**Kick-off: wheeled home camera robot**

We make moulded and geared components for appliance brands. This will be our first finished product, and it should give our own lines steady work. Parents and pet owners want to see, hear and talk to a room from a phone, and to drive the camera to where the child or the dog is. We plan 30,000 a year at a middle price: cost counts, but it must not look or sound cheap.

What it must do:
- Stream 720p video over Wi-Fi, carry speech both ways, and respond to a touch on its chest or shoulders.
- Drive at 0.15 m/s or more on hard floor and short carpet, turn on the spot, and cross sills and rug edges of 5 mm.
- Keep the picture steady when it starts, stops and reverses.
- Look round through at least 300 degrees while it stands on its dock.
- Run 90 minutes on a charge at an average of 2 W, from one 3.7 V lithium cell.
- Find its dock from 1 m. The dock is a separate project and will follow our contacts; it offers sprung contacts from below at 5 V. A micro-USB B phone charger must work too.

Limits:
- At most 250 mm wide, 190 high and 170 deep, and under 1.1 kg.
- Children will lean on it with 50 N from above, pick it up by whatever sticks out, and hold or force its wheels. None of this may break it.
- The battery may be reached only with a tool, and must be replaceable.
- Dry rooms, with dust and hair.

We have a toolroom, presses for plastic, rubber and sheet metal, die casting, machining, extrusion, painting and electronics assembly. Regular suppliers cover plating, fasteners, motors, bearings, printed prototypes, foam and cable.

# The design

## What the brief asks of the drive

I plan on 0.92 kg, or 9.0 N, of which the driven wheels carry about four fifths, 7.2 N. About 0.7 kg of that is body, hung between the wheels.

- **Sill:** with 108 mm wheels, 5 mm taken forward asks at most 7.2 N × 54 mm × sin 25° = 0.16 N m, or 0.08 N m a wheel.
- **Lean:** at worst on one side, right over a wheel: 50 + 7.2 / 2 = 54 N on that wheel.
- **Reversing:** the motors' reaction lifts the tail. At 0.035 N m continuous per wheel that is 0.07 N m.

## Standing still on two wheels

| Question | Option | At the brief's limits | Result |
|---|---|---|---|
| Support | Two wheels, body hanging as a pendulum | To hold 0.07 N m within 5° of lean, its centre must hang 117 mm below the axle; a 170 mm wheel has 85 | Out |
| | Four wheels, skid steered | 85 mm wheels on a 230 mm track scrub with about 1.2 N a side; 0.035 N m gives 0.8 N, so every turn would overload the motors | Out |
| | Two wheels and a tail on a ball | Weight alone holds the tail down | Chosen |
| Looking round | Turn the whole robot | Leaves the dock's contacts | Out |
| | Turn the head, with a cable and a stop | 350° | Chosen |
| Reduction | Worm | Locks at this ratio, so every push by a child would have to slip a clutch | Out |
| | Two spur stages | A 146-tooth wheel, 73 mm across, on the axle would cut through the frame's wings, which carry the drives 15 mm above it | Out |
| | Four spur stages | Largest wheel 25 mm across | Chosen |

## Keeping the tail down

A 15 mm ball caster stands 53 mm behind the axle. The body's centre of mass lies 13.5 mm behind the axle: 0.7 kg × 9.81 × 13.5 mm = 0.093 N m, against 0.07 in reverse. Four steel plates of 34 g over the caster supply 0.136 kg × 9.81 × 48 mm = 0.064 of it. Without them 0.03 is left and the tail lifts.

An acetal skid with an 18° ramp leads the tail over a sill and reaches under the caster's collar to keep it in. The dock contacts lie 8 mm ahead of the axle, so their springs press the tail down.

## Wheel drive

- **Speed:** three stages of 12 to 40 teeth and one of 12 to 48 give 148:1. A 7,500 rpm motor turns the wheel at 50 rpm, 0.29 m/s free and about 0.21 m/s at continuous torque.
- **Torque:** 1.8 mN m at stall × 148 × 0.57 (0.87 a stage) = 0.15 N m, against 0.08 needed.
- **Forced wheels:** a springy acetal ring with two lobes slips in 72 flutes of the rim at about 0.26 N m. That lies above the drive's 0.15 and below the 0.4 I estimate for the teeth.
- **Meshes:** acetal runs on nylon in every one.
- **Shaft:** it runs in sintered bronze bushes with centres 21.3 mm apart, and the tyre's middle lies 15.9 mm outside the outer one. The 54 N lean puts 40 N on the inner bush. The weakest section, 5.1 mm at the knurl, sees 40 N × 18.1 mm / 13 mm³ = 56 MPa. Even doubled for the notch there, that is 112, against a yield point of about 400 for drawn bar of this steel.
- **Lean on a fender:** a strut of the frame stands between each fender and a saddle on the outer bearing, so this load bypasses the frame's wings.

The left drive is the right one turned half round the vertical, so one set of moulds serves both.

## Head

The camera sees 90° by 59°. Its recess has a sill that falls 17° forward, below the lowest ray. The hollow neck, 24 mm across, turns in a collar of the upper shell; its gear also retains it. Two 5° lugs meet at 175° each way and protect the cable.

The geared stepper gives 16 mN m on the cell, so 32 at the neck through 2:1. A head of about 50 g rubs with 0.5 N × 0.3 × 16 mm = 2.4 mN m on the deck, and the rest is for the cable. Forks on the shell hold the motor's ears and so fix the gear centres.

## Pieces

At 30,000 a year moulds pay for every plastic piece. They ask for draft, even walls, and gates where the vestige touches nothing. Tub and upper shell have 2.5 mm walls.

| Pieces | Material | Process |
|---|---|---|
| Tub, upper shell, dome, head base, frame, battery door, switch slider | ABS | Injection moulding |
| Rims, hubcaps, trim rings (painted), sensor hood, speaker duct | ABS | Injection moulding |
| Chest window (passes infrared), light lenses | PC | Injection moulding |
| Gearcases, covers, motor pinions, middle and output gears, clutches, neck gear, skid | Acetal | Injection moulding |
| First and third compound gears, pan pinion | PA6 | Injection moulding |
| Tyres | TPE | Injection moulding |
| Wheel shafts | Free-cutting steel | Turned, milled, ground |
| Ballast plates | Steel DC01 | Blanked, zinc plated |
| Charging contacts | Brass C260 | Headed, thread rolled, nickel plated |
| Microphone boot | EPDM | Pressed |
| Speaker gasket, battery pad | Foam | Die cut |
| Boards | FR4 | Etched, reflowed |

Bought: motors, bushes, gear pins, caster, camera and lens, speaker, microphone, switch, battery and its connector, touch foils, antenna, ring terminals, nuts, washers, screws.

## Power and cables

90 minutes at 2 W take 2 W × 1.5 h / 3.7 V = 811 mAh. An 800 mAh cell would fall a minute short and leave nothing for ageing, so the pack is a 14500 of 1000 mAh, the same size. It holds 3.7 Wh, which is 1.85 hours, and may lose 19% of its capacity before a charge lasts less than 90 minutes. It lies low under the axle, behind a door with two screws. USB and dock feed the robot past the charger, so that charging can end while it stays on.

Ten cores pass the neck's 10 mm way with a slack loop. The upper shell's leads have enough slack to lift it and unplug them. In the chest, a black hood keeps the two infrared emitters' light off the docking receiver.

## Assembly and service

1. Fit lenses, contacts, caster, skid, switch, ballast, small boards and speaker to the tub.
2. Build both gear drives, screw them to the frame, lower it in and add the control board.
3. Build the head. Fit window, foils, microphone and infrared board to the upper shell, then head, neck gear and pan drive.
4. Plug in the leads, close the shells and drive four screws from below.
5. Fit the wheels, each held by one screw under a hubcap, then battery and door.

A screwdriver notch releases each hubcap.

## Check against the brief

| Target | Verdict |
|---|---|
| 250 × 190 × 170 mm | Met: 220 × 171 × 150, with the tyres stretched on |
| Under 1.1 kg | Met: 0.92 kg planned |
| 0.15 m/s | Hard floor met by calculation: 0.21 at continuous torque; carpet to be tested |
| Turn on the spot | Hard floor met: the wheels are driven separately; carpet to be tested, as the skid runs only 2 mm above the floor |
| 5 mm sill | Forward: torque suffices, to be tested. Reverse: missed; the sill meets the caster's housing, which begins 3.8 mm up, and more than 0.093 N m lifts the tail. A ramp behind the caster alone won't cure it, as the wheels then carry all 9.0 N and the climb takes up to 9.0 N × 54 mm × sin 25° = 0.21 N m; so I ask the buyer: may the robot turn round and cross sills forward only? |
| Steady picture | To be tested. Reverse torque is limited and stops are ramped; locked wheels at full speed would nod the body an estimated 14° |
| 300° on the dock | Met: 350° |
| 90 minutes at 2 W | Met by calculation: 111 minutes with a new pack, 90 with one that has lost 19% of its capacity |
| 720p, Wi-Fi, speech, touch | Parts provided; to be tested |
| Dock from 1 m | To be tested |
| Dock and micro-USB charging | Both provided; to be tested |
| 50 N lean, lifting | Shaft met; shells, head, gearboxes, wheels and caster to be tested |
| Forced wheels | To be tested: tolerances and friction may move the slip torque from 0.19 to 0.36 N m. A held wheel stalls its motor without slipping the clutch; the controller must then let it coast, and the motor's heating is to be tested |
| Battery only by tool, replaceable | Met: two screws and a plug |
| Dust and hair | To be tested; the wheel drives' gears run in closed cases, but the pan gears run open and the body isn't sealed |
| Middle price | Not costed |
| Not look or sound cheap | Not shown: finish to be judged on the first mouldings, gear noise to be measured at full speed |

Two weaknesses remain open. Pushed far enough backward, the robot lies on its back and stays there. I ask the buyer whether someone in the room may set it upright; if not, the back of the body must be reshaped so that it rolls back onto its wheels. There are no wheel encoders either, so straight running depends on the control board's inertial sensor; if the docking tests show that it strays, each wheel drive needs an encoder.

The model below still has a tail that can't back over a sill. I don't release the tub or the upper shell until the buyer has answered on reversing and on setting it upright.

design.py (build123d, millimetres) builds the pieces and their assembly, and ends with product, the parts list, where each made piece names the folder of its shop programs. Its other words: bodies: what moves as one, the first standing still; joins: how the copies of a body hold; joints: a tree, each at 0 in the pose drawn; holds_by: the pair that keeps a setting, or hand, or load; stops: copies that meet at the end of a range; couples: gears, screws, belts and cables; rolls: how it runs on the floor; rocks: how it rocks; cables: drawn only; order: each copy with the way it comes from, and how far; show: about six seconds of the product at work; slack: loose by nature, but captive; along: threaded on before the wire is fixed; yearly: how many are made in a year; spec: the ratings, loads, sizes and flows of such a product; drives: what moves each axis. Part 1 of 3:

FILE: design.py
"""Two-wheeled home camera robot: a body between two geared wheels rests its tail on a ball caster and carries a panning camera dome."""

import math
from functools import cache

from build123d import *


# ---------------------------------------------------------------- main sizes
AXLE_Z = 54
DECK_Z, DECK_R = 139, 42  # flat top of the shell, under the dome
WALL, LAP_WALL, RIB = 2.5, 1.6, 1.2  # of tub and upper shell, and of the skirt where it laps the tub
DRAFT, LEAD_IN = 0.6, 0.3
SHUT_OFF = 3.5  # lean of an edge beside which the halves of its mould shut on each other
GATE_ROOM = 0.7  # left free over a gate, whose vestige stands up to 0.5 proud

# Upper shell. Places on it are (x, degrees about the axle from straight up); the back repeats the front
BARREL_R, BARREL_CROWN = 74.5, 262  # skirt and fenders are one crowned barrel about the axle
SHOULDER_RISE, SHOULDER_X, SHOULDER_TUCK = 12, 65.5, 12
CHEST_CROWN, CHEST_STEP = 125, 1.6
CHEST_EDGE = [(51.8, 0, 1.6), (51.3, 11, 1.5), (50.1, 22, 1.3), (48, 32.3, 1), (44.8, 41.7, 0.5), (39.8, 49.8, -0.2), (32.8, 56.6, -1.1), (24.2, 61.8, -2), (13, 64.7, -2.5), (0, 65.3, -2.6)]  # x, angle, height over the shoulder
BEVEL_EDGE = [(53.6, 0), (53.2, 11.5), (52.1, 23.2), (50, 34.8), (46.9, 45.7), (42.8, 55.5), (36.8, 63.5), (27.7, 69), (15, 71.5), (0, 72)]
SHOULDER_EDGE = [(66.3, 0), (66.2, 12), (65.8, 25), (65.1, 38), (64.2, 51), (63.3, 64), (61, 77), (50, 87), (28, 91), (0, 92)]
SKIRT_Z, SKIRT_RISE = 65.2, 630  # the skirt's edge rises by x * x / SKIRT_RISE
FENDER_EDGE = [(74, 73.9), (83.4, 79.6), (86.4, 89), (88.7, 116)]  # x, z
WINDOW = [(0, 125.7), (17.2, 126.9), (15, 114.5), (11.4, 104.9), (0, 103.2)]  # half outline: x, z
WINDOW_T, WINDOW_CORNERS, BEZEL, BEZEL_DEPTH = 1.2, (2.5, 5.5), 0.7, 0.4
MASK_SLOT, EMITTERS, EMITTER_HOLE = (11.2, 109.8, 124.2), [(-10.6, 112.1), (10.6, 112.1)], 5.4  # in the wall behind the window: width, foot and top of the slot; x, z of the holes
WINDOW_GATE, GATE_PAD = (0, -49, MASK_SLOT[2] - 1.1), 1.5  # end and diameter of a pad on the window's back, which stands free in the slot
MIC_Y, MIC_Z, MIC_HOLE, MIC_LEAN = -63.3, 93.8, 2, 17  # on the inner face of the chest

# Tub. Rows: x at the rim, x at the keel, half depth, height of the keel
TUB_ROWS = [(0, 0, 72, 8), (14, 12.5, 71.6, 8.1), (28, 25, 70.2, 8.6), (42, 37.5, 67.7, 9.3), (54, 49, 64.5, 10.2), (62, 57.5, 61.9, 11),
            (67, 63.8, 59.9, 12.3), (70.3, 68.2, 58, 15), (72.4, 71, 55.6, 19.6), (73.5, 72.4, 52, 27)]
TUB_TOP, TUB_FULL, TUB_LAP = 78, 2.35, 1.5
GRILLE_Z, GRILLE_PITCH, GRILLE_HOLE, GRILLE_ROWS = 52.7, 2.6, 1.25, (10, 11, 12, 13, 12, 11, 10)
LIGHT_AT, LIGHT_LEAN, LIGHT_TURN = (43.5, -55.2, 35), 33.5, 14.5
LIGHT_W, LIGHT_H, LIGHT_CROWN, LIGHT_STEP, LIGHT_SEAT = 15, 12, 70, 1.1, 1.4
LIGHT_GATE = (45.5, -49, 32.4)  # the end of the gate pad on a lens's spigot

# Head
DOME_R, DOME_Z, DOME_WALL, DOME_GAP = 43.8, 126.6, 2, 0.5
RECESS_Y, RECESS_OPEN, RECESS_BLEND, SILL_Z, SILL_SLOPE = -19.2, 21, 1, 152, 17
LENS_D, LENS_Z, LENS_FRONT = 12, 158.6, -23.5

# Wheels; a wheel's own z is the robot's x
TYRE_R, TYRE_IN, TYRE_OUT, TYRE_ROUND = 54, 76, 94.6, 4
RIM_R, RING_R, RING_TOP = 48.2, 48.8, (39.8, 101.2)
CAP_R, CAP_CROWN, HALF_WIDTH = 36, 77, 110
DRUM_IN, WEB, HUB_START, HUB_D = 45.6, (87.5, 90.5), 74.5, 10.4
TYRE_BEAD, TYRE_STRETCH = 1.2, 1
RING_HOOK, CAP_HOOK, CAP_SEAT = 43.7, 34, 98.6
HOOK_W, HOOK_T, BARB, CATCH_ANGLE = 7, 1, 0.6, 55
NOTCH_W, NOTCH_DEPTH, NOTCH_ROOF, NOTCH_ANGLE = 5, 1.4, 100.3, -70  # a screwdriver goes in here to prise the hubcap off
# Slip clutch: two lobes on a springy ring lie in the rim's flutes, and ride over them at about 0.26 N m, between the drive's 0.15 and the 0.4 that its teeth bear
CLUTCH_R, CLUTCH_T, CLUTCH_W, CLUTCH_HUB, CLUTCH_SPOKE = 22.6, 1.15, 3, 5, 4  # the ring bulges under torque, and stands well inside the flutes so that it never drags on them
FLUTES, FLUTE_R, FLUTE_ANGLE, LOBE_LIFT = 72, 25.2, 35, 0.65
LOBE_W, CLUTCH_ROUND = 3, 1

# Wheel drive: 148 to 1 in four stages. Its own z is the robot's x, its y is up
MODULE, PINION_TEETH, GEAR_TEETH, OUTPUT_TEETH, SHIFT = 0.5, 12, 40, 48, 0.3
MESH_PLAY = 0.05  # added to each centre distance, so that no mesh binds within the mould's tolerance
STAGE, LAST_STAGE = [MODULE * (PINION_TEETH + count) / 2 + MESH_PLAY for count in (GEAR_TEETH, OUTPUT_TEETH)]
TRAIN_ANGLES = (-20, -110, 180, 180)  # from the axle to each pin in turn, and on to the motor
GEAR_W, PINION_W, OUTPUT_W, LEVEL = 3, 5, 4.5, 3.5
GEAR_GATE, GATE_DIMPLE = (4, 0), 2.6  # on the back of a compound gear, sunk so that its vestige clears the wheel that runs behind it
CASE_WALL, CASE_FLOOR, CASE_TOP, CASE_R = 1.6, 46.4, 63.4, 11.4
CASE_BACK, COVER_FACE, NOSE_END, NOSE_D = CASE_FLOOR - 1.8, CASE_TOP + 1.8, 73.4, 13.4
FIRST_LEVEL = CASE_FLOOR + 1.5
CASE_EARS = [(-23.9, -3.9), (26.5, 2), (21, -26), (-28.7, -24.5)]
LUG_Y, LUG_X, LUG_TOP, LUG_W = 16, 59.9, 15.3, 5.4
PIN_D, PIN_L, PIN_SUNK = 2, 14, (3, 3, 2.5)  # how far each pin starts below its gear
PIN_PLAY, PIN_FLOAT = 0.02, 0.3  # room in the cover: where a pin locates it, and where a pin must only go in
INNER_BUSH, OUTER_BUSH, BUSH_AT, BUSH_PRESS, LAND = (5, 8, 5), (6, 9, 6), (45.6, 66.4), 0.04, 2.8  # ISO 2795: bore, outside, length; a seat's land has no draft
SHAFT_D, SHAFT_END_D, SHAFT_PLAY, SHAFT_FLATS = OUTER_BUSH[0], INNER_BUSH[0], 0.04, 4
END_PLAY = 0.2  # each way: the shaft's end bears on the case's floor, and its gear on the outer bush
SHAFT_START, SHOULDER_AT, FLAT_START, SHAFT_END = BUSH_AT[0] + END_PLAY, BUSH_AT[1] - END_PLAY, WEB[1] - 0.2, WEB[1] + CLUTCH_HUB + 0.1
KNURL, KNURL_D = (58, 64.5), 5.1
THREAD_D, THREAD_PITCH, THREAD_L, TAP_DRILL, DRILL_L = 2.5, 0.45, 7, 2.05, 9
MOTOR_D, MOTOR_L, MOTOR_HOLES, MOTOR_SHAFT = 24.4, 12.3, 16, 7.5

# Head pan: 64 to 1 in the motor, 2 to 1 to the neck
NECK_D, NECK_END, NECK_BORE, NECK_PLAY, COLLAR_END = 24, 128.7, 10, 0.2, 129
PAN_MODULE, NECK_TEETH, PAN_TEETH, NECK_GEAR_W = 1, 32, 16, 4
PAN_Y = PAN_MODULE * (NECK_TEETH + PAN_TEETH) / 2 + NECK_PLAY / 2
PAN_FACE, PAN_OFFSET, PAN_EARS, PAN_EAR_W = 119.5, 8, 31, 6.4
PAN_RANGE, STOP_R = 175, (17.5, 28.5)
BASE_Z, BASE_T, BASE_R = 141.8, 1.6, 37.6
DOME_SCREW_R, NECK_SCREW_R = 31, 8.3
CAMERA_Y, CAMERA_HOLES = -1, 20

# Inside of the body
LONG_TOWERS, REAR_TOWERS = [(-22, -14), (22, -14)], [(-52, 46), (52, 46)]
LONG_JOINT, REAR_JOINT = 92, 100  # the tub's towers meet the shell's bosses
WELL_X, WELL_HALF, WELL_Z = 72.15, 51, 75.6
FRAME_Z, FRAME_T, FRAME_FOOT, FRAME_HALF = 50.5, 3, 38, (42.9, 41)
WING_HALF, WING_END, ARM_HALF, STRUT_X, STRUT_W = 21.5, 70.2, 7, 68.9, 20
FRAME_ROUND = FRAME_T / 2  # in its inside corners; the outside ones have one wall more
FRAME_LEGS = [(x, y) for x in (-38, 38) for y in (-35, 35)]
BALLAST_Z, BALLAST_T, BALLAST_PLATES = 38, 3, 4
BALLAST_HALF = [(45.5, 40, 2), (45.5, 52.5, 3), (22, 57.3, 20)]  # x, y, radius
BALLAST_SCREWS, BALLAST_SCREW, BALLAST_PILOT, BALLAST_HOLE = [(-31, 47.5), (31, 47.5)], 2.9, 2.3, 3.2
SPEAKER_D, SPEAKER_Y, GASKET_T, GASKET_W, GASKET_SQUEEZE = 36, -54.2, 2, 3, 0.65
DUCT_BORE, DUCT_THROAT, DUCT_TAB_X = (33.4, 19.4), (29, 18.6), 10.5
PAD_X, PAD_SIZE, PAD_T, PAD_CORNER = -19, (14, 12), 8, 2
PLUG_X, PLUG_SIZE, LEAD_X = 8, (18, 8, 4.8), -6.5
BAY_Y, BAY_SIZE, BAY_ROOF, CELL_D, CELL_L, CELL_Z = 8, (57, 17), 31.8, 15.5, 54, 18.1  # the largest 14500 pack, over its sleeve
DOOR_SIZE, DOOR_SEAT, DOOR_SUNK, DOOR_PROUD = (81, 20.6), 13.5, 1.4, 0.4
DOOR_RELIEF_W = 6  # in one end of the rebate, over the door's gate
DOOR_SCREWS = [(-35, BAY_Y), (35, BAY_Y)]
CASTER_Y, BALL_D, CASTER_D, CASTER_H, CASTER_SEAT = 53, 15, 24, 21, 9.5  # a 15 mm ball transfer unit
CASTER_COLLAR, CASTER_CAP = (31, 2.8), (13.6, 3.8)  # diameter and thickness; diameter and height of its mouth
CUP_ROOF, CUP_TOP = CASTER_H + 0.4, CASTER_H + 0.4 + WALL  # the tub's cup, into which the caster is pressed
SKID_TOE, SKID_HEEL, SKID_W, SKID_SEAT, SKID_SCREW = (19.9, 9.9), (45.5, 2), 8, 16, [(0, 31.5)]  # toe and heel: y, z
SKID_BACK, PITCH_RANGE = CASTER_Y - CASTER_COLLAR[0] / 2 - 0.5, 30
CONTACTS, CONTACT_SEAT, CONTACT_HEAD, CONTACT_D, CONTACT_GRIP = [(-10, -8), (10, -8)], 8.9, (7, 1.5), 4, 4.5
STUD_D, STUD_PITCH, CONTACT_L, TAG_T, TAG_L = 3, 0.5, 10.5, 0.8, 10
SWITCH_AT, SWITCH_Z, SWITCH_HOLES, SWITCH_TRAVEL, SLIDER_Z = (-39.5, -12), 18.5, 15, 3, 13.6
STUB_D, STUB_Z = 6.4, 8

# Boards: where each lies, its screws, and its sockets as (x, y, turn) in its own coordinates
BOARD_CORNER = 2
CONTROL_Z, CONTROL_T, CONTROL_SIZE = 57, 1.6, (78, 60)
CONTROL_HOLES = [(x, y) for x in (-35, 35) for y in (-26, 26)]
CONTROL_SOCKETS = {"battery": (-9, 26, 0), "port": (2, 26, 0), "switch": (-35, -14, 90), "left motor": (-35, 14, 90), "right motor": (35, -14, 90), "pan": (19, 26.5, 0),
                   "head": (-22, 26.5, 0), "chest": (0, -26.5, 0), "speaker": (14, -26.5, 0), "left light": (-25, -26.5, 0), "right light": (25, -26.5, 0)}
VIDEO_Z, VIDEO_T, VIDEO_R, VIDEO_Y = 146, 1, 33, (-16, 27.5)
VIDEO_HOLES = [(-28, 4), (28, 4)]
VIDEO_SOCKETS = {"neck": (0, -2, 0), "camera": (0, -11.5, 180)}
IR_AT, IR_T, IR_SIZE = (0, -44.5, 107.9), 1.2, (48, 22)
IR_HOLES, HOOD_PEGS, HOOD_BACK = [(-13, 8.2), (13, 8.2)], [(-6.3, -6), (6.3, -6)], -3.6
IR_SOCKETS = {"body": (0, 7.8, 0), "microphone": (-20.5, 2, 90), "foils": (20.5, 2, 90)}  # all three on its underside
PORT_AT, PORT_T, PORT_SIZE = (0, 56.7, 55), 1.2, (42, 17)
PORT_HOLES = [(-17.5, 4), (17.5, 4)]
PORT_SOCKETS = {"usb": (0, 5.6, 180), "body": (-6, -5, 0), "dock": (6, -5, 0)}
USB_Z, USB_FLOOR = PORT_AT[2] + PORT_T + 1.55, PORT_AT[1] + 10.4
LAMP_AT, LAMP_T, LAMP_SIZE = (43.5, -49, 45), 1, (12, 14)
LAMP_HOLE, LAMP_PADS = (0, 3.5), (3.8, -3, 90)

# Self-tapping screws and their holes
BIG, BIG_PILOT, BIG_CLEAR, BIG_BOSS = 2.6, 2.05, 2.9, 5.4
SMALL, SMALL_PILOT, SMALL_CLEAR, SMALL_BOSS = 2, 1.58, 2.3, 4.2


# ---------------------------------------------------------------- outer bodies
def polar(r, degrees):
    return r * math.cos(math.radians(degrees)), r * math.sin(math.radians(degrees))


def shoulder(x, angle, lift=0.0):
    """A point of the shoulders, which swell out of the barrel at the top and sink back into it toward the skirt."""
    upright = math.cos(math.radians(min(abs(angle), 90)))
    rise = 0.6 + SHOULDER_RISE * math.cos(math.radians(min(abs(angle) * 90 / 84, 90))) ** 1.5
    reach = SHOULDER_X - SHOULDER_TUCK * (angle / 90) ** 2
    r = BARREL_R - BARREL_CROWN + math.sqrt(BARREL_CROWN**2 - x * x) + rise * (1 - (abs(x) / reach) ** (8 + 8 * upright)) + lift
    up, forward = polar(r, angle)
    return Vector(x, -forward, AXLE_Z + up)


def inward(x, angle):
    here = shoulder(x, angle)
    return (shoulder(x + 0.01, angle) - here).cross(shoulder(x, angle + 0.01) - here).normalized()


def chest(edge, t, depth):
    """A point of the chest panel, the share t of the way along the arc from the deck down to a point of its edge."""
    low = shoulder(*edge)
    way = Vector(low.X, low.Y).normalized()
    high = way * (DECK_R - 0.3 * depth) + Vector(0, 0, DECK_Z - depth)
    if t == 0:
        return high
    high = way * DECK_R + Vector(0, 0, DECK_Z)
    chord = low - high
    t *= 1 - depth / chord.length
    out = (way * -chord.Z + Vector(0, 0, chord.dot(way))).normalized()
    return high + chord * t + out * (chord.length**2 * t * (1 - t) / (2 * CHEST_CROWN) - depth)


def hoop(quarter):
    """A closed curve round the body from its front right quarter."""
    right = [Vector(p.X, -p.Y, p.Z) for p in quarter[:0:-1]] + quarter
    points = right + [Vector(-p.X, p.Y, p.Z) for p in right[-2:0:-1]]
    return Wire([Edge.make_spline(points, periodic=True, parameters=list(range(len(points) + 1)))])


@cache
def torso(depth):
    """Chest panel, bevel and shoulders as one solid, that far under the skin."""
    panel = [hoop([chest(edge, t, depth) for edge in CHEST_EDGE]) for t in ((0, 0.4, 0.7, 1) if depth else (0, 0.25, 0.5, 0.75, 1))]
    lips = [shoulder(*edge) for edge in CHEST_EDGE]
    step = hoop([p + Vector(p.X, p.Y).normalized() * 0.15 - Vector(0, 0, CHEST_STEP) + inward(*edge[:2]) * depth for p, edge in zip(lips, CHEST_EDGE)])
    places = [[(a[0] + (b[0] - a[0]) * t, a[1] + (b[1] - a[1]) * t) for a, b in zip(BEVEL_EDGE, SHOULDER_EDGE)] for t in (0, 0.2, 0.4, 0.58, 0.74, 0.88, 1)]
    rings = [[shoulder(*place) + inward(*place) * depth for place in ring] for ring in places]
    flank = [hoop(ring) for ring in rings]
    foot = hoop([Vector(p.X, p.Y, AXLE_Z - 10) for p in rings[-1]])
    zones = [panel, [panel[-1], step], [step, flank[0]], flank, [flank[-1], foot]]
    faces = [face for zone in zones for face in Shell.make_loft(zone, ruled=len(zone) == 2).faces()]
    solid = Solid(Shell([Face(panel[0]), *faces, Face(foot)]))
    return solid if solid.volume > 0 else Solid(solid.wrapped.Reversed())


def barrel(depth, half):
    """The barrel of skirt and fenders, that far under the skin, to half each side."""
    crown = BARREL_CROWN - depth
    end = BARREL_R - BARREL_CROWN + math.sqrt(crown**2 - half**2)
    with BuildPart() as body:
        with BuildSketch(Plane((0, 0, AXLE_Z), x_dir=(1, 0, 0), z_dir=(0, 1, 0))):
            with BuildLine():
                ThreePointArc((-half, end), (0, BARREL_R - depth), (half, end))
                Polyline((half, end), (half, 0), (-half, 0), (-half, end))
            make_face()
        revolve(axis=Axis((0, 0, AXLE_Z), (1, 0, 0)))
    return body.part


def skirt_z(x):
    return SKIRT_Z + x * x / SKIRT_RISE


def above_skirt(lift, half=120):
    """All that lies above the line of the skirt's edge, raised by lift."""
    with BuildPart() as zone:
        with BuildSketch(Plane.XZ):
            with BuildLine():
                Bezier((-half, skirt_z(half) + lift), (0, 2 * SKIRT_Z - skirt_z(half) + lift), (half, skirt_z(half) + lift))
                Polyline((half, skirt_z(half) + lift), (half, 200), (-half, 200), (-half, skirt_z(half) + lift))
            make_face()
        extrude(amount=120, both=True)
    return zone.part


def shell_outline():
    """The upper shell from the front: skirt edge, round fender corners and fender ends."""
    start, middle, end, top = FENDER_EDGE
    with BuildSketch(Plane.XZ) as outline:
        with BuildLine():
            for side in (1, -1):
                ThreePointArc(*[(side * x, z) for x, z in (start, middle, end)])
                Polyline((side * end[0], end[1]), (side * top[0], top[1]), (side * top[0], 150), (0, 150))
            Bezier((-start[0], start[1]), (0, 2 * SKIRT_Z - start[1]), start)
        make_face()
    return outline.sketch


@cache
def tub_body(depth):
    """The tub as one solid, that far under the skin: a loft of U-shaped sections from side to side."""
    sections = []
    rows = [(-a, -b, half, keel) for a, b, half, keel in TUB_ROWS[:0:-1]] + TUB_ROWS
    for rim_x, keel_x, half, keel in rows:
        turn = min(max((abs(rim_x) - 55) / 18.5, 0), 1) ** 2  # how far the wall has turned to face sideways
        shift = math.copysign(depth * max(turn, abs(rim_x) / 250), rim_x)
        thin = depth * math.sqrt(1 - 0.85 * turn**2)
        half, high = half - thin, TUB_TOP - keel - thin
        points = []
        for k in range(17):
            across, down = polar(1, 180 * k / 16)
            size = (abs(across) ** TUB_FULL + abs(down) ** TUB_FULL) ** (-1 / TUB_FULL)
            drop = high * down * size
            points.append(Vector(rim_x - shift + (keel_x - rim_x) * drop / (TUB_TOP - keel), (half - 0.02 * drop) * across * size, TUB_TOP - drop))
        sections.append(Wire([Edge.make_spline(points, parameters=list(range(17))), Edge.make_line(points[-1], points[0])]))
    return Solid.make_loft(sections)


def layer(body, prism, move):
    """The layer of a body's skin within a prism, as thick as the move."""
    return (body & prism).cut(body.moved(Location(move))).solid()


def window_outline(grow):
    top, corner, flank, chin, bottom = WINDOW
    left = lambda p: (-p[0], p[1])
    with BuildSketch(Plane.XZ) as outline:
        with BuildLine():
            ThreePointArc(left(corner), top, corner)
            ThreePointArc(corner, flank, chin)
            ThreePointArc(chin, bottom, left(chin))
            ThreePointArc(left(chin), left(flank), left(corner))
        make_face()
        fillet(outline.vertices().sort_by(Axis.Y)[-2:], WINDOW_CORNERS[0])
        fillet(outline.vertices().sort_by(Axis.Y)[:2], WINDOW_CORNERS[1])
    middle = Vector(0, 0, flank[1])

    def grown(arc, t):
        out = (arc % t).cross(Vector(0, 1, 0))
        return arc @ t + out * grow * (1 if out.dot(arc @ t - middle) > 0 else -1)

    return Face(Wire([Edge.make_three_point_arc(*[grown(arc, t) for t in (0, 0.5, 1)]) for arc in outline.sketch.edges()]))


def forward(outline, start=40, end=90):
    """A front outline as a prism through the robot's face."""
    return Solid.extrude(outline.moved(Location((0, -start, 0))), (0, start - end, 0))


def recess(depth):
    """The arched recess round the lens, grown by depth: a hollow back wall over a sloping sill."""
    half, back = 28 + 1.6 * depth, RECESS_Y + depth
    front = back - half * half / (RECESS_OPEN + 2.2 * depth)
    with BuildPart() as scoop:
        with BuildSketch(Plane.XY.offset(DECK_Z - 4)):
            with BuildLine():
                Bezier((-half, front - 1.5), (0, 2 * back - front - 1.5), (half, front - 1.5))
                Line((half, front - 1.5), (-half, front - 1.5))
            make_face()
        extrude(amount=40, dir=(0, 0.05, 1))
        rise = polar(1, SILL_SLOPE)
        split(bisect_by=Plane((0, RECESS_Y, SILL_Z - depth / rise[0]), z_dir=(0, -rise[1], rise[0])))
    return scoop.part


def light_plane(side):
    """The skin at a light, with z pointing out."""
    level, down = polar(1, LIGHT_LEAN)
    ahead, aside = polar(1, LIGHT_TURN)
    return Plane((side * LIGHT_AT[0], *LIGHT_AT[1:]), x_dir=(ahead, side * aside, 0), z_dir=(side * level * aside, -level * ahead, -down))


def grille_holes():
    return [((k - (count - 1) / 2) * GRILLE_PITCH, GRILLE_Z + (row - 3) * GRILLE_PITCH) for row, count in enumerate(GRILLE_ROWS) for k in range(count)]


# ---------------------------------------------------------------- features, added to the piece that is being built
def posts(spots, tip, root, d, mode=Mode.ADD, draft=DRAFT):
    """Round bosses, or their cores, of diameter d at the height tip and drafted toward the height root."""
    wide = d + 2 * abs(tip - root) * math.tan(math.radians(draft))
    low, high = (wide, d) if root < tip else (d, wide)
    with Locations(*[(x, y, (tip + root) / 2) for x, y in spots]):
        Cone(low / 2, high / 2, abs(tip - root), mode=mode)


def pilots(spots, mouth, end, d, mode=Mode.SUBTRACT):
    """Cored holes of diameter d at the height mouth, drafted toward the height end."""
    posts(spots, end, mouth, d - 2 * abs(end - mouth) * math.tan(math.radians(DRAFT)), mode)


def pins(spots, z0, z1, d, mode=Mode.ADD):
    with Locations(*[(x, y, (z0 + z1) / 2) for x, y in spots]):
        Cylinder(d / 2, abs(z1 - z0), mode=mode)


def lead_ins(spots, mouth, way, d, size=LEAD_IN):
    """Chamfers at the height mouth of holes of diameter d, which go in upward (way 1) or downward (-1)."""
    with Locations(*[(x, y, mouth + way * size / 2) for x, y in spots]):
        Cone(*(d / 2 + size + 0.1, d / 2 - 0.1)[::way], size + 0.2, mode=Mode.SUBTRACT)


def gate_pad(end, length):
    """A pad that takes the gate on the back of a pane, whose edge has no room for the vestige"""
    with BuildSketch(Plane(end, z_dir=(0, -1, 0))) as tip:
        Circle(GATE_PAD / 2)
    extrude(tip.sketch, amount=length, taper=-DRAFT)


def blocks(spots, tip, root, size, corner=0.0, mode=Mode.ADD, draft=DRAFT):
    """Ribs, pads or pockets of that size at the height tip, drafted toward the height root."""
    grow = abs(tip - root) * math.tan(math.radians(draft))
    with BuildSketch(Plane((0, 0, root), x_dir=(1, 0, 0), z_dir=(0, 0, 1 if tip > root else -1))) as foot:
        with Locations(*[(x, y if tip > root else -y) for x, y in spots]):
            if corner:
                RectangleRounded(size[0] + 2 * grow, size[1] + 2 * grow, corner + grow)
            else:
                Rectangle(size[0] + 2 * grow, size[1] + 2 * grow)
    extrude(foot.sketch, amount=abs(tip - root), taper=draft, mode=mode)


def turned(points, mode=Mode.ADD):
    """An outline of (r, z) revolved about z."""
    with BuildSketch(Plane.XZ) as section:
        with BuildLine():
            Polyline(*points, close=True)
        make_face()
    revolve(section.sketch, axis=Axis.Z, mode=mode)


def stop_lug(angle, z0, z1):
    """One of the two lugs that share what the pan leaves of a full turn."""
    with BuildSketch(Plane.XY.offset(z0)) as wedge:
        half = (180 - PAN_RANGE) / 2
        Polygon(polar(STOP_R[0], angle - half), polar(STOP_R[1], angle - half), polar(STOP_R[1], angle + half), polar(STOP_R[0], angle + half), align=None)
    extrude(wedge.sketch, amount=z1 - z0, dir=(0, 0, 1))


def hooks(face, root, catch, angle=90):
    """Four snap hooks that reach from the height root through the rim's web, barbs outward; angle is that of the face that catches."""
    crest = catch - BARB / math.tan(math.radians(angle))
    with BuildPart() as hook:
        with BuildSketch(Plane.XZ):
            with BuildLine():
                Polyline((face - HOOK_T - 0.1, root + 0.5), (face - HOOK_T + 0.1, crest - 2.1), (face - 0.3, crest - 2.1), (face + BARB, crest - 0.4),
                         (face + BARB, crest), (face, catch), (face, root + 0.5), close=True)
            make_face()
        extrude(amount=HOOK_W, both=True)
        blocks([(face, 0)], crest - 3, root + 1, (10, HOOK_W - 0.2), mode=Mode.INTERSECT)
    with PolarLocations(0, 4):
        add(hook.part)


def moved(spots, by):
    return [(x + by[0], y + by[1]) for x, y in spots]


def ring_of(r, first):
    return [polar(r, first + 120 * k) for k in range(3)]


PAN_SCREWS = [(side * PAN_EARS / 2, PAN_Y + PAN_OFFSET) for side in (-1, 1)]
SWITCH_SCREWS = moved([(0, -SWITCH_HOLES / 2), (0, SWITCH_HOLES / 2)], SWITCH_AT)
LAMP_SCREWS = [(side * LAMP_AT[0], LAMP_AT[1] + LAMP_HOLE[1]) for side in (-1, 1)]
DOME_SCREWS, NECK_SCREWS = ring_of(DOME_SCREW_R, 90), ring_of(NECK_SCREW_R, 30)
DRIVE_SCREWS = [(x, y) for x in (-LUG_X, LUG_X) for y in (-LUG_Y, LUG_Y)]
CAMERA_POSTS = [(side * CAMERA_HOLES / 2, CAMERA_Y + 2.75) for side in (-1, 1)]
TOWERS = [(LONG_TOWERS, LONG_JOINT), (REAR_TOWERS, REAR_JOINT)]
CASTER, IR_SCREWS = [(0, CASTER_Y)], moved(IR_HOLES, IR_AT)
SPEAKER_PLACE = Pos(0, SPEAKER_Y, GRILLE_Z) * Plane.XZ.location
ORIGIN = [(0, 0)]


# ---------------------------------------------------------------- body
def shell_fittings():
    """What hangs inside the upper shell"""
    with BuildPart() as forks:  # they take the pan motor's ears, and so fix the centres of its gears
        blocks(PAN_SCREWS, PAN_FACE - 1.6, DECK_Z, (RIB, PAN_EAR_W + 3.2))
        blocks(PAN_SCREWS, PAN_FACE, PAN_FACE - 2, (3, PAN_EAR_W + 0.04), mode=Mode.SUBTRACT)
        blocks(PAN_SCREWS, PAN_FACE - 1, PAN_FACE - 2, (3, PAN_EAR_W + 0.06), mode=Mode.SUBTRACT, draft=30)
    with BuildPart() as inside:
        posts(ORIGIN, COLLAR_END, DECK_Z, NECK_D + 4.2)
        blocks([(-25, 0), (25, 0)], 132, DECK_Z, (24, RIB))
        blocks([(0, -24)], 132, DECK_Z, (RIB, 22))
        posts(LONG_TOWERS, LONG_JOINT, DECK_Z, BIG_BOSS)
        posts(REAR_TOWERS, REAR_JOINT, DECK_Z, 2 * BIG)
        posts(PAN_SCREWS, PAN_FACE, DECK_Z, BIG_BOSS)
        add(forks.part)
        posts(IR_SCREWS, IR_AT[2] + IR_T, DECK_Z, SMALL_BOSS + 0.2)  # they hang from the deck, where the dome hides their roots
        blocks([(-4.6, MIC_Y - 0.6), (4.6, MIC_Y - 0.6)], MIC_Z - 4.5, MIC_Z + 12, (RIB, 6.6))  # they grip the microphone's boot
        blocks([(x * WELL_X, y * (WELL_HALF + 7)) for x in (-1, 1) for y in (-1, 1)], WELL_Z, WELL_Z + 16, (1, 12))  # they close the corners of the wheel wells
    return inside.part


def shell_bores():
    with BuildPart() as bores:
        pilots(REAR_TOWERS, REAR_JOINT - 1, REAR_JOINT + 17, BIG_PILOT, Mode.ADD)
        add(torso(WALL - 0.2), mode=Mode.INTERSECT)  # cored right up to the skin, so that it doesn't sink
        posts(ORIGIN, COLLAR_END - 1, DECK_Z + 1, NECK_D + NECK_PLAY - 0.02)
        with Locations((0, 0, DECK_Z)):
            Cone(NECK_D / 2 - 0.2, NECK_D / 2 + 1.8, 2)
        pilots(LONG_TOWERS, LONG_JOINT - 1, LONG_JOINT + 11, BIG_PILOT, Mode.ADD)
        posts(LONG_TOWERS, LONG_JOINT + 10, DECK_Z + 1, 3.1)
        pilots(PAN_SCREWS, PAN_FACE - 1, PAN_FACE + 10, BIG_PILOT, Mode.ADD)
        posts(PAN_SCREWS, PAN_FACE + 9, DECK_Z + 1, 3.1)
        pilots(IR_SCREWS, IR_AT[2], IR_AT[2] + 9, SMALL_PILOT, Mode.ADD)
        posts(IR_SCREWS, IR_AT[2] + 8, DECK_Z + 1, 2.4)
    return bores.part


def bezel():
    """The ring that chamfers the edge of the window's rebate."""
    def ring(grow, sunk=None):
        points = [arc @ t for arc in window_outline(grow).outer_wire().order_edges() for t in (0, 0.25, 0.5, 0.75)]
        skin = lambda p: min(hit.Y for hit, _ in torso(0).find_intersection_points(Axis(p, (0, 1, 0))))
        points = [Vector(p.X, -90 if sunk is None else skin(p) + sunk, p.Z) for p in points]
        return Wire([Edge.make_spline(points, periodic=True)])

    rings = [ring(BEZEL), ring(BEZEL, -BEZEL_DEPTH), ring(-2 * BEZEL, 2 * BEZEL_DEPTH), ring(-2 * BEZEL)]
    solid = Solid(Shell([face for pair in zip(rings, rings[1:] + rings[:1]) for face in Shell.make_loft(pair, ruled=True).faces()]))
    return solid if solid.volume > 0 else Solid(solid.wrapped.Reversed())


def face_openings():
    """The window's bezel and rebate, the mask behind it with a slot for the receiver and a hole for each emitter, and the microphone hole."""
    wide, foot, top = MASK_SLOT
    with BuildPart() as openings:
        add(forward(window_outline(-BEZEL)).cut(torso(0).moved(Location((0, WINDOW_T + 0.05, 0)))))
        add(bezel())
        with BuildSketch(Plane.XZ.offset(45)):
            with Locations((0, (foot + top) / 2)):
                Rectangle(wide, top - foot)
            with Locations(*EMITTERS):
                Circle(EMITTER_HOLE / 2)
        extrude(amount=40)
        with Locations((0, MIC_Y - 12, MIC_Z + 0.6)):
            Cylinder(MIC_HOLE / 2, 26, rotation=(90, 0, 0))
    return openings.part


def shell_blank():
    with BuildPart() as room:
        add(barrel(WALL, 95))
        add(torso(WALL))
        add(shell_fittings(), mode=Mode.SUBTRACT)
    with BuildPart() as shell:
        add(barrel(0, 92))
        add(torso(0))
        extrude(shell_outline(), amount=100, both=True, mode=Mode.INTERSECT)
        add(room.part, mode=Mode.SUBTRACT)
        add(barrel(LAP_WALL, 64).cut(above_skirt(TUB_LAP + 0.3)), mode=Mode.SUBTRACT)  # the rebate that takes the tub's rim
        stop_lug(90, DECK_Z, BASE_Z - 0.5)
        add(shell_bores(), mode=Mode.SUBTRACT)
    return shell.part


def make_upper_shell():
    with BuildPart() as shell:
        add(shell_blank())
        add(face_openings(), mode=Mode.SUBTRACT)
    return shell.part


def make_chest_window():
    with BuildPart() as window:
        add(layer(torso(0), forward(window_outline(-BEZEL - 0.15)), (0, WINDOW_T, 0)))
        gate_pad(WINDOW_GATE, 3.5)
    return window.part


def make_sensor_hood():
    """A black screen round the infrared receiver, from the board up to the mask, which keeps the emitters' light off it"""
    foot, back, wide, deep = IR_AT[2] + IR_T, IR_AT[1] + HOOD_BACK, MASK_SLOT[0] + 0.2, 14
    with BuildPart() as hood:
        blocks([(0, back - deep / 2)], foot + 18, foot, (wide + 2 * RIB + 0.1, deep + 2 * RIB + 0.1))
        blocks([(0, back - deep)], foot - 1, foot + 21, (wide - 0.2, 2 * deep - 0.2), mode=Mode.SUBTRACT)
        add(torso(WALL + 0.05), mode=Mode.INTERSECT)
        pins(moved(HOOD_PEGS, IR_AT), IR_AT[2], foot, RIB - 0.1)
    return hood.part


BALLAST_TOP = BALLAST_Z + BALLAST_PLATES * BALLAST_T


def skid_plan(tip, root, grow, mode=Mode.ADD):
    """The part of the skid that stands in the tub, seen from above and grown all round."""
    blocks([(0, (SKID_TOE[0] + SKID_BACK) / 2)], tip, root, (SKID_W + 2 * grow, SKID_BACK - SKID_TOE[0] + 2 * grow), mode=mode)


def tail(depth):
    """The hollow leg under the back of the tub that holds the caster, that far under its skin"""
    with BuildPart() as leg:
        posts(CASTER, CASTER_SEAT + depth, 60, CASTER_D + 2 * (WALL - depth) - 0.4)
    return leg.part


def tail_room():
    """The hollow of the leg over the caster's cup, with a round corner at its floor"""
    with BuildPart() as room:
        add(tail(WALL))
        split(bisect_by=Plane.XY.offset(CUP_TOP))
        fillet(room.edges().sort_by(Axis.Z)[0], WALL / 2)
    return room.part


def tub_fittings():
    """What stands inside the tub"""
    floor = 6
    with BuildPart() as inside:
        for towers, joint in TOWERS:
            posts(towers, joint + 2, floor, 8.8)
        posts(FRAME_LEGS, FRAME_FOOT, floor, BIG_BOSS)
        posts(LAMP_SCREWS, LAMP_AT[2], floor, SMALL_BOSS)
        posts(moved(PORT_HOLES, PORT_AT), PORT_AT[2], floor, SMALL_BOSS)
        posts(BALLAST_SCREWS, BALLAST_Z, floor, 2 * BALLAST_SCREW + 0.2)
        blocks(BALLAST_SCREWS, BALLAST_Z, floor, (RIB, 20))
        blocks([(x, BALLAST_HALF[0][1] - 1.8) for x, _ in BALLAST_SCREWS], BALLAST_TOP - 1, floor, (RIB - 0.2, 3))  # the plates are stacked against these
        posts(CONTACTS, CONTACT_SEAT + CONTACT_GRIP, floor, CONTACT_D + 4)
        posts(SWITCH_SCREWS, SWITCH_Z, floor, SMALL_BOSS)
        blocks([SWITCH_AT], SLIDER_Z, floor, (11, 13), 1)
        skid_plan(SKID_SEAT + 1.6, floor, 1.75)
        posts(CASTER, CUP_TOP, floor, CASTER_D + 2 * WALL - 0.8)
        blocks([(0, BAY_Y)], BAY_ROOF + 1.6, floor, (BAY_SIZE[0] + 3.2, BAY_SIZE[1] + 3.2), 2.6)
        posts(DOOR_SCREWS, DOOR_SEAT + 1.6, floor, 10.6)
        posts(DOOR_SCREWS, DOOR_SEAT + 7, DOOR_SEAT, SMALL_BOSS)
        blocks([(0, USB_FLOOR + 4)], USB_Z + 5.5, 48, (14, 10))  # backs the USB recess
    with BuildPart() as cradle:  # the speaker drops into it from above
        top, back = GRILLE_Z + 9, SPEAKER_Y + 1.84
        blocks([(0, back - 8.4)], top, 25, (SPEAKER_D + 3.2, 20))
        blocks([(0, back - 10)], GRILLE_Z - SPEAKER_D / 2 - 8, top + 1, (SPEAKER_D + 0.1, 20), mode=Mode.SUBTRACT)
        blocks([(0, back + 1.5)], 24, top + 1, (SPEAKER_D - 6, 6), mode=Mode.SUBTRACT)
        blocks([(0, back - 2.5)], GRILLE_Z - SPEAKER_D / 2, 25, (RIB, 6.4))
    return inside.part + cradle.part


def u_slot(plane, z, r, length):
    """A slot with a round bottom about the height z, open upward. It widens fastest up to the tub's rim."""
    rim = r + (TUB_TOP - z) * math.tan(math.radians(SHUT_OFF))
    side = [(r, z), (rim, TUB_TOP), (rim + 0.7, z + 70)]
    with BuildSketch(plane) as shape:
        with BuildLine():
            Polyline(*side, *[(-x, y) for x, y in side[::-1]])
            ThreePointArc((-r, z), (0, z - r), (r, z))
        make_face()
    return Solid.extrude(shape.sketch.face(), plane.z_dir * length)


def axle_slots(grow=0.0, length=8):
    return [u_slot(Plane((side * 69, 0, 0), x_dir=(0, side, 0), z_dir=(side, 0, 0)), AXLE_Z, NOSE_D / 2 + 0.2 + grow, length) for side in (-1, 1)]


def tub_pockets(grow=0.0):
    """The hollows that open under the belly"""
    with BuildPart() as cup:
        pins(CASTER, CUP_ROOF + grow, 0, CASTER_D - 0.12 + 2 * grow)
        fillet(cup.edges().sort_by(Axis.Z)[-1], WALL / 2 + grow)
    with BuildPart() as pockets:
        for towers, joint in TOWERS:
            posts(towers, joint - 1.8 + grow, 0, 6.2 + 2 * grow)
        blocks([(0, BAY_Y)], BAY_ROOF + grow, 0, (BAY_SIZE[0] + 2 * grow, BAY_SIZE[1] + 2 * grow), 1 + grow)
        posts(DOOR_SCREWS, DOOR_SEAT + grow, 0, 7.6 + 2 * grow)
        skid_plan(SKID_SEAT + grow, 0, 0.1 + grow)
        add(cup.part)
        posts(CONTACTS, CONTACT_SEAT + grow, 0, CONTACT_HEAD[0] + 0.4 + 2 * grow)
    return pockets.part


def tub_holes():
    with BuildPart() as holes:
        for towers, joint in TOWERS:
            posts(towers, joint, joint + 3, BIG_BOSS + 0.2, draft=8)
            pins(towers, joint - 3, joint + 1, BIG_CLEAR)
        pilots(FRAME_LEGS, FRAME_FOOT + 1, FRAME_FOOT - 15, BIG_PILOT, Mode.ADD)
        pilots(LAMP_SCREWS, LAMP_AT[2] + 1, LAMP_AT[2] - 11, SMALL_PILOT, Mode.ADD)
        pilots(moved(PORT_HOLES, PORT_AT), PORT_AT[2] + 1, PORT_AT[2] - 8, SMALL_PILOT, Mode.ADD)
        pilots(BALLAST_SCREWS, BALLAST_Z + 1, BALLAST_Z - 10, BALLAST_PILOT, Mode.ADD)
        pilots(SWITCH_SCREWS, SWITCH_Z + 1, 13.4, SMALL_PILOT, Mode.ADD)
        pilots(DOOR_SCREWS, DOOR_SEAT - 1, DOOR_SEAT + 5.6, SMALL_PILOT, Mode.ADD)
        pins(CONTACTS, CONTACT_SEAT - 1, CONTACT_SEAT + 5, CONTACT_D - 0.04)
        pins(SKID_SCREW, SKID_SEAT - 1, SKID_SEAT + 3, SMALL_CLEAR)
        posts(CASTER, CASTER_SEAT + 0.6, CASTER_SEAT - 0.1, CASTER_D - 0.2, draft=30)
        with BuildSketch(Plane.XY.offset(BAY_ROOF - 1)):  # the battery's lead passes here
            with Locations((LEAD_X, BAY_Y)):
                RectangleRounded(8, 10, 1)
        extrude(amount=4)
        with BuildSketch(Plane.XY.offset(5)):
            with Locations(SWITCH_AT):
                SlotCenterToCenter(SWITCH_TRAVEL + 0.4, STUB_D + 0.5, rotation=90)
        extrude(amount=SLIDER_Z - 4.5)
    return holes.part


def door_prism(grow, relief=0.0):
    with BuildPart() as prism:
        with BuildSketch(Plane.XY):
            with Locations((0, BAY_Y)):
                RectangleRounded(DOOR_SIZE[0] + 2 * grow, DOOR_SIZE[1] + 2 * grow, 4 + grow)
            if relief:
                with Locations((DOOR_SIZE[0] / 2, BAY_Y)):
                    RectangleRounded(2 * relief, DOOR_RELIEF_W, relief - 0.2)
        extrude(amount=45)
    return prism.part


def grille_pins():
    with BuildPart() as grille:
        with Locations(*[(x, -68.5, z) for x, z in grille_holes()]):
            Cylinder(GRILLE_HOLE / 2, 15, rotation=(90, 0, 90))
    return grille.part


def light_oval(side, shrink, back):
    """A light's oval, made smaller by shrink and set straight back behind the skin."""
    skin = light_plane(side)
    with BuildSketch(Plane(skin.origin + Vector(0, back, 0), x_dir=skin.x_dir, z_dir=skin.z_dir)) as oval:
        Ellipse(LIGHT_W / 2 - shrink, LIGHT_H / 2 - shrink)
    return oval.sketch


def light_prism(side, shrink, start, end):
    with BuildPart() as prism:
        extrude(light_oval(side, shrink, start), amount=end - start, dir=(0, 1, 0))
    return prism.part


def light_seat(side, out=4):
    return light_prism(side, 0, -out, LIGHT_SEAT) + light_prism(side, LIGHT_STEP, LIGHT_SEAT, LIGHT_SEAT + 2.5)


def usb_opening(out=75):
    """For a micro-USB B plug, whose grip is 10.6 x 8.5 at most"""
    with BuildPart() as opening:
        with BuildSketch(Plane.XZ.offset(2 - USB_FLOOR)):
            with Locations((0, USB_Z)):
                RectangleRounded(8.6, 3.6, 1)
        extrude(amount=USB_FLOOR - 2 - out)
        with BuildSketch(Plane.XZ.offset(-USB_FLOOR)):
            with Locations((0, USB_Z)):
                RectangleRounded(11.4, 9, 1)
        extrude(amount=USB_FLOOR - out)
    return opening.part


def tub_blank():
    with BuildPart() as room:
        add([tub_body(WALL), tail_room()])
        add(above_skirt(TUB_LAP))
        add(tub_fittings(), mode=Mode.SUBTRACT)
    with BuildPart() as wells:  # the sides go on up behind the wheels, to the fenders
        blocks([(-WELL_X, 0), (WELL_X, 0)], 125, WELL_Z - 2, (RIB, 2 * WELL_HALF))
        add(barrel(WALL + 0.3, 95), mode=Mode.INTERSECT)
    with BuildPart() as tub:
        add([tub_body(0), tail(0)])
        pins(LONG_TOWERS + REAR_TOWERS, TUB_TOP - 1, REAR_JOINT + 5, 12)
        add(room.part, mode=Mode.SUBTRACT)
        add(wells.part)
        add(door_prism(0, GATE_ROOM).cut(tub_body(0).moved(Location((0, 0, DOOR_SUNK)))), mode=Mode.SUBTRACT)
        add(tub_pockets(), mode=Mode.SUBTRACT)
        add([tub_holes(), *axle_slots()], mode=Mode.SUBTRACT)
        aside = (PLUG_SIZE[1] + RIB) / 2 + 0.02  # the battery's connector lies between two ribs, clear of the cell
        blocks([(PLUG_X, BAY_Y - aside), (PLUG_X, BAY_Y + aside)], BAY_ROOF - 4, BAY_ROOF + 0.5, (12, RIB))
    return tub.part


def make_tub():
    with BuildPart() as tub:
        add(tub_blank())
        add([grille_pins(), light_seat(-1), light_seat(1), usb_opening()], mode=Mode.SUBTRACT)
    return tub.part


def make_right_light_lens():
    skin = light_plane(1)
    with BuildPart() as lens:
        add(light_prism(1, 0.2, -2, LIGHT_SEAT))
        with Locations(skin.offset(0.2 - LIGHT_CROWN)):
            Sphere(LIGHT_CROWN, rotation=(90, 0, 0), mode=Mode.INTERSECT)
        add(light_prism(1, LIGHT_STEP + 0.08, LIGHT_SEAT, LIGHT_SEAT + 1.6))
        loft([light_oval(1, LIGHT_STEP + 1.65, LIGHT_SEAT), light_oval(1, LIGHT_STEP + 1.15, LIGHT_SEAT + 2)], mode=Mode.SUBTRACT)  # the spigot tapers inside, so that it doesn't shrink onto its core
        gate_pad(LIGHT_GATE, 3.2)
    return lens.part


def make_left_light_lens():
    with BuildPart() as lens:
        add(mirror(make_right_light_lens(), Plane.YZ, mode=Mode.PRIVATE))
    return lens.part


def make_battery_door():
    outer = tub_body(0).moved(Location((0, 0, -DOOR_PROUD)))
    with BuildPart() as door:
        posts(DOOR_SCREWS, DOOR_SEAT, 5, 7.1)
        add(outer, mode=Mode.INTERSECT)
        add(layer(outer, door_prism(-0.2), (0, 0, DOOR_PROUD + DOOR_SUNK - 0.03)))
        posts(DOOR_SCREWS, DOOR_SEAT - 1.4, 5, 4.6, mode=Mode.SUBTRACT)
        pins(DOOR_SCREWS, DOOR_SEAT - 2, DOOR_SEAT + 1, SMALL_CLEAR, mode=Mode.SUBTRACT)
    return door.part


SKID_STEP = CASTER_SEAT - CASTER_COLLAR[1] - 0.1
SKID_SOLE = [(SKID_TOE[0], SKID_SEAT), (SKID_TOE[0] + 0.15, SKID_TOE[1]), (SKID_HEEL[0] - 1, SKID_HEEL[1]), (SKID_HEEL[0], SKID_HEEL[1] + 0.4)]
SKID_LEAN = (SKID_SEAT - SKID_STEP) * math.tan(math.radians(SHUT_OFF))
SKID_SHOULDER = [(SKID_HEEL[0], CASTER_CAP[1]), (CASTER_Y - CASTER_D / 2 - 0.2, SKID_STEP), (SKID_BACK + 0.05, SKID_STEP), (SKID_BACK + 0.05 - SKID_LEAN, SKID_SEAT)]


def skid_side(lift=0.0):
    """The skid from the side, raised by lift: a ramp, and a step that reaches under the caster's collar."""
    with BuildPart() as side:
        with BuildSketch(Plane.YZ):
            Polygon(*moved(SKID_SOLE + SKID_SHOULDER, (0, lift)), align=None)
        extrude(amount=SKID_W, both=True)
    return side.part


def make_skid():
    """A runner that lifts the tail over a sill and hands it on to the caster, which it also keeps in"""
    with BuildPart() as hollow:
        skid_plan(SKID_HEEL[1], SKID_SEAT + 1, -1.7)
        add(skid_side(1.8), mode=Mode.INTERSECT)
        posts(SKID_SCREW, SKID_SEAT, SKID_HEEL[1], SMALL_BOSS + 0.9, mode=Mode.SUBTRACT)
    with BuildPart() as skid:
        blocks([(0, SKID_BACK)], 0, SKID_SEAT, (SKID_W - 0.35, 50))
        add(skid_side(), mode=Mode.INTERSECT)
        add(hollow.part, mode=Mode.SUBTRACT)
        pilots(SKID_SCREW, SKID_SEAT, SKID_SEAT - 7.5, SMALL_PILOT)
    return skid.part


def make_switch_slider():
    with BuildPart() as slider:
        posts(ORIGIN, STUB_Z - SLIDER_Z, 0, STUB_D - 0.1)
        fillet(slider.edges().sort_by(Axis.Z)[0], 0.8)
        blocks(ORIGIN, 1.2, 0, (9.6, 7.2), 1)
        blocks(ORIGIN, SWITCH_Z - SLIDER_Z - 0.3, 0, (5.4, 5.4), 0.6)
        blocks(ORIGIN, STUB_Z - SLIDER_Z + 1.6, 6, (2.88, 2.88), mode=Mode.SUBTRACT)  # takes the switch's 3 mm knob
    return slider.part


def contact_section(stud=STUD_D):
    r, low = CONTACT_HEAD[0] / 2, -CONTACT_HEAD[1]
    return [(0, low), (r - 0.6, low), (r, low + 0.6), (r, 0), (CONTACT_D / 2, 0), (CONTACT_D / 2, CONTACT_GRIP), (stud / 2, CONTACT_GRIP), (stud / 2, CONTACT_L - LEAD_IN), (STUD_D / 2 - LEAD_IN, CONTACT_L), (0, CONTACT_L)]


def make_charging_contact():
    """A stud for the dock's spring, with a shoulder on which a nut clamps its lead's ring terminal"""
    with BuildPart() as contact:
        turned(contact_section())
    return contact.part


BALLAST_EDGE = BALLAST_HALF + [(-x, y, r) for x, y, r in BALLAST_HALF[::-1]]

def make_ballast_plate():
    """The tail weight is a stack of these"""
    with BuildPart() as plate:
        with BuildSketch() as outline:
            Polygon(*[corner[:2] for corner in BALLAST_EDGE], align=None)
            for x, y, r in BALLAST_EDGE:
                fillet(outline.vertices().sort_by_distance((x, y, 0))[0], r)
            with Locations(*BALLAST_SCREWS):
                Circle(BALLAST_HOLE / 2, mode=Mode.SUBTRACT)
        extrude(amount=BALLAST_T)
    return plate.part


WING_Z, SPEAKER_TOP = AXLE_Z + LUG_TOP, GRILLE_Z + SPEAKER_D / 2


def frame_section(depth):
    """The underside of tray, sides and wings, raised by depth, as (x, z, radius)."""
    side = FRAME_HALF[0] + 0.7 - depth
    half = [(side - 0.6, FRAME_Z + depth, FRAME_ROUND + FRAME_T - depth), (side, WING_Z + depth, FRAME_ROUND + depth), (WING_END, WING_Z + depth, 0)]
    return [(-x, z, r) for x, z, r in half[::-1]] + half


def arm_section(depth):
    """The same for the arm that holds speaker and duct down, as (y, z, radius)."""
    y = -FRAME_HALF[1] - 5 + depth
    return [(SPEAKER_Y - 2.5, SPEAKER_TOP + depth, 0), (y - 0.6, SPEAKER_TOP + depth, FRAME_ROUND + depth), (y, FRAME_Z + depth, FRAME_ROUND + FRAME_T - depth), (-FRAME_HALF[1] + 1, FRAME_Z + depth, 0)]


def strip(plane, points, size):
    """An outline with round corners drawn on the plane, carried across a block of that size whose sides lean."""
    with BuildPart() as part:
        with BuildSketch(plane) as outline:
            Polygon(*[point[:2] for point in points], align=None)
            for u, z, r in points:
                if r:
                    fillet(outline.vertices().sort_by_distance((u, z, 0))[0], r)
        extrude(amount=min(size), both=True)
        blocks(ORIGIN, WING_Z + 6, FRAME_Z - 1, size, mode=Mode.INTERSECT, draft=SHUT_OFF)
    return part.part


WING_PLAN, ARM_PLAN = (200, 2 * WING_HALF), (2 * ARM_HALF, 200)


def make_frame():
    top, middle = FRAME_Z + FRAME_T, WING_Z + FRAME_T / 2
    with BuildPart() as struts:  # each closes an axle slot, and stands between a fender and a saddle on the outer bearing
        spots = [(-STRUT_X, 0), (STRUT_X, 0)]
        blocks(spots, 125, middle, (RIB + 0.1, STRUT_W))
        blocks(spots, AXLE_Z + 2, middle, (2.2, STRUT_W + 0.8))
        add(barrel(WALL + 0.05, 95), mode=Mode.INTERSECT)
        with Locations((0, 0, AXLE_Z)):
            Cylinder(NOSE_D / 2 + 0.03, 2 * NOSE_END, rotation=(0, 90, 0), mode=Mode.SUBTRACT)
    with BuildPart() as frame:
        with BuildSketch(Plane.XY.offset(FRAME_Z)):
            RectangleRounded(2 * FRAME_HALF[0], 2 * FRAME_HALF[1], 4.5)
        extrude(amount=FRAME_T)
        blocks(ORIGIN, WING_Z + 6, FRAME_Z - 1, WING_PLAN, mode=Mode.SUBTRACT, draft=SHUT_OFF)  # here the tray bends up into its sides
        add(strip(Plane.XZ, frame_section(0) + frame_section(FRAME_T)[::-1], WING_PLAN))
        add(strip(Plane.YZ, arm_section(0) + arm_section(FRAME_T)[::-1], ARM_PLAN))
        blocks([(x, y) for x in (-49.4, 49.4) for y in (-LUG_Y - 4.3, LUG_Y + 4.3)], WING_Z - 7, WING_Z + 0.5, (13.5, RIB))
        add(struts.part)
        roots = [(side * (STRUT_X - RIB), 0, z) for side in (-1, 1) for z in (WING_Z, WING_Z + FRAME_T)]
        fillet([frame.edges().sort_by_distance(root)[0] for root in roots], FRAME_ROUND)
        blocks([(0, -2), (0, 18)], top + 1.6, top - 0.5, (2 * FRAME_HALF[0] - 1, RIB + 0.2))
        posts(FRAME_LEGS, FRAME_FOOT, FRAME_Z, 8.6)
        posts(FRAME_LEGS, FRAME_FOOT + FRAME_T, top + 1, 5.8, mode=Mode.SUBTRACT)
        posts(CONTROL_HOLES, CONTROL_Z, top, SMALL_BOSS + 0.2)
        pilots(CONTROL_HOLES, CONTROL_Z, FRAME_Z, SMALL_PILOT)
        pins(FRAME_LEGS + DRIVE_SCREWS, FRAME_FOOT, WING_Z + FRAME_T, BIG_CLEAR, mode=Mode.SUBTRACT)
        with BuildSketch(Plane.XY.offset(FRAME_Z)):  # towers and cables pass here
            with Locations(*LONG_TOWERS):
                Circle(5.3)
            with Locations((0, -15), (0, 8), (-27, 8), (27, 8)):
                RectangleRounded(22, 14, 3)
            with Locations((-20, 35), (20, 35), (-20, -35), (20, -35)):
                RectangleRounded(20, 6, 2)
        extrude(amount=FRAME_T, mode=Mode.SUBTRACT)
    return frame.part


def make_speaker_gasket():
    with BuildPart() as gasket:
        with BuildSketch():
            Circle(SPEAKER_D / 2)
            Circle(SPEAKER_D / 2 - GASKET_W, mode=Mode.SUBTRACT)
        extrude(amount=GASKET_T)
    return gasket.part


DUCT_START = GASKET_T - GASKET_SQUEEZE


def make_speaker_duct():
    """Leads the sound from the gasket to the grille, so that none of it reaches the back of the cone"""
    plate, length = DUCT_START + RIB, 13
    grow = 2 * length * math.tan(math.radians(DRAFT))
    with BuildPart() as duct:
        with BuildSketch(Plane.XY.offset(plate)):
            SlotOverall(*[size + 2 * RIB for size in DUCT_BORE])
        extrude(amount=length, taper=DRAFT)
        with BuildSketch(Plane.XY.offset(plate + length)):
            SlotOverall(*[size + grow for size in DUCT_BORE])
        extrude(amount=-length, taper=DRAFT, mode=Mode.SUBTRACT)
        add(tub_body(WALL).moved(Pos(0, 0, -0.02) * SPEAKER_PLACE.inverse()), mode=Mode.INTERSECT)
        with BuildSketch(Plane.XY.offset(DUCT_START)):
            Circle(SPEAKER_D / 2)
            with Locations((DUCT_TAB_X, SPEAKER_D / 2)):  # a tab takes the gate, clear of gasket, cradle and arm
                Rectangle(3, 6, align=(Align.CENTER, Align.MAX))
            SlotOverall(*DUCT_THROAT, mode=Mode.SUBTRACT)
        extrude(amount=RIB)
    return duct.part


def make_battery_pad():
    with BuildPart() as pad:
        with BuildSketch():
            RectangleRounded(*PAD_SIZE, PAD_CORNER)
        extrude(amount=PAD_T)
    return pad.part


def make_microphone_boot():
    with BuildPart() as boot:
        turned([(1.1, 0), (4.1, 0), (4.1, 4), (2.85, 4), (2.85, 1), (1.1, 1)])
    return boot.part


# ---------------------------------------------------------------- head
@cache
def dome_body(depth):
    with BuildPart() as body:
        with Locations((0, 0, DOME_Z)):
            Sphere(DOME_R - depth, rotation=(0, 0, 90))
        add(recess(depth), mode=Mode.SUBTRACT)
        if not depth:
            fillet([edge for edge in body.edges() if (edge @ 0.5).Y < RECESS_Y + 2], RECESS_BLEND)
    return body.part


def lens_bore(end=-45):
    with BuildPart() as bore:
        with BuildSketch(Plane.XZ.offset(14)):
            with Locations((0, LENS_Z)):
                Circle(LENS_D / 2 + 0.3)
        extrude(amount=-end - 14)
    return bore.part


def dome_blank():
    with BuildPart() as room:
        add(dome_body(DOME_WALL))
        posts(DOME_SCREWS, BASE_Z + BASE_T, DOME_Z + DOME_R, 2 * SMALL, mode=Mode.SUBTRACT)
    with BuildPart() as dome:
        add(dome_body(0))
        split(bisect_by=Plane.XY.offset(DECK_Z + DOME_GAP))
        add(room.part, mode=Mode.SUBTRACT)
        pilots(DOME_SCREWS, BASE_Z + 1, BASE_Z + 12.4, SMALL_PILOT)
    return dome.part


def make_dome():
    with BuildPart() as dome:
        add(dome_blank())
        add(lens_bore(), mode=Mode.SUBTRACT)
    return dome.part


def camera_pilots(end=8):
    with BuildPart() as holes:
        with BuildSketch(Plane.XZ.offset(-CAMERA_Y + 0.5)):
            with Locations(*[(x, LENS_Z) for x, _ in CAMERA_POSTS]):
                Circle(SMALL_PILOT / 2)
        extrude(amount=CAMERA_Y - 0.5 - end)
    return holes.part


def make_head_base():
    r, top, floor = NECK_D / 2, BASE_Z + BASE_T, NECK_END + BASE_T
    with BuildPart() as base:
        blocks(CAMERA_POSTS, LENS_Z + 3, floor - 0.5, (SMALL_BOSS, 5.4))
        turned([(r - 1, NECK_END), (r + 3, NECK_END), (r + 3, top - 0.5), (r - 1, top - 0.5)], mode=Mode.SUBTRACT)
        turned([(NECK_BORE / 2 + 1, NECK_END), (r - 0.4, NECK_END), (r, NECK_END + 0.4), (r + 0.15, BASE_Z), (r + 3, BASE_Z), (r + 3.1, DECK_Z), (r + 4.3, DECK_Z), (r + 4.4, BASE_Z),
                (BASE_R, BASE_Z), (BASE_R, top), (r - 1.5, top), (r - 1.7, floor), (NECK_BORE / 2 + 1, floor)])
        posts(NECK_SCREWS, NECK_END + 8.5, floor, SMALL_BOSS + 0.2)
        posts(VIDEO_HOLES, VIDEO_Z, top, SMALL_BOSS + 0.2)
        stop_lug(-90, DECK_Z + 0.5, BASE_Z)
        pilots(NECK_SCREWS, NECK_END, NECK_END + 7, SMALL_PILOT)
        pilots(VIDEO_HOLES, VIDEO_Z, BASE_Z, SMALL_PILOT)
        pins(DOME_SCREWS, BASE_Z, top, SMALL_CLEAR, mode=Mode.SUBTRACT)
        add(camera_pilots(), mode=Mode.SUBTRACT)
    return base.part
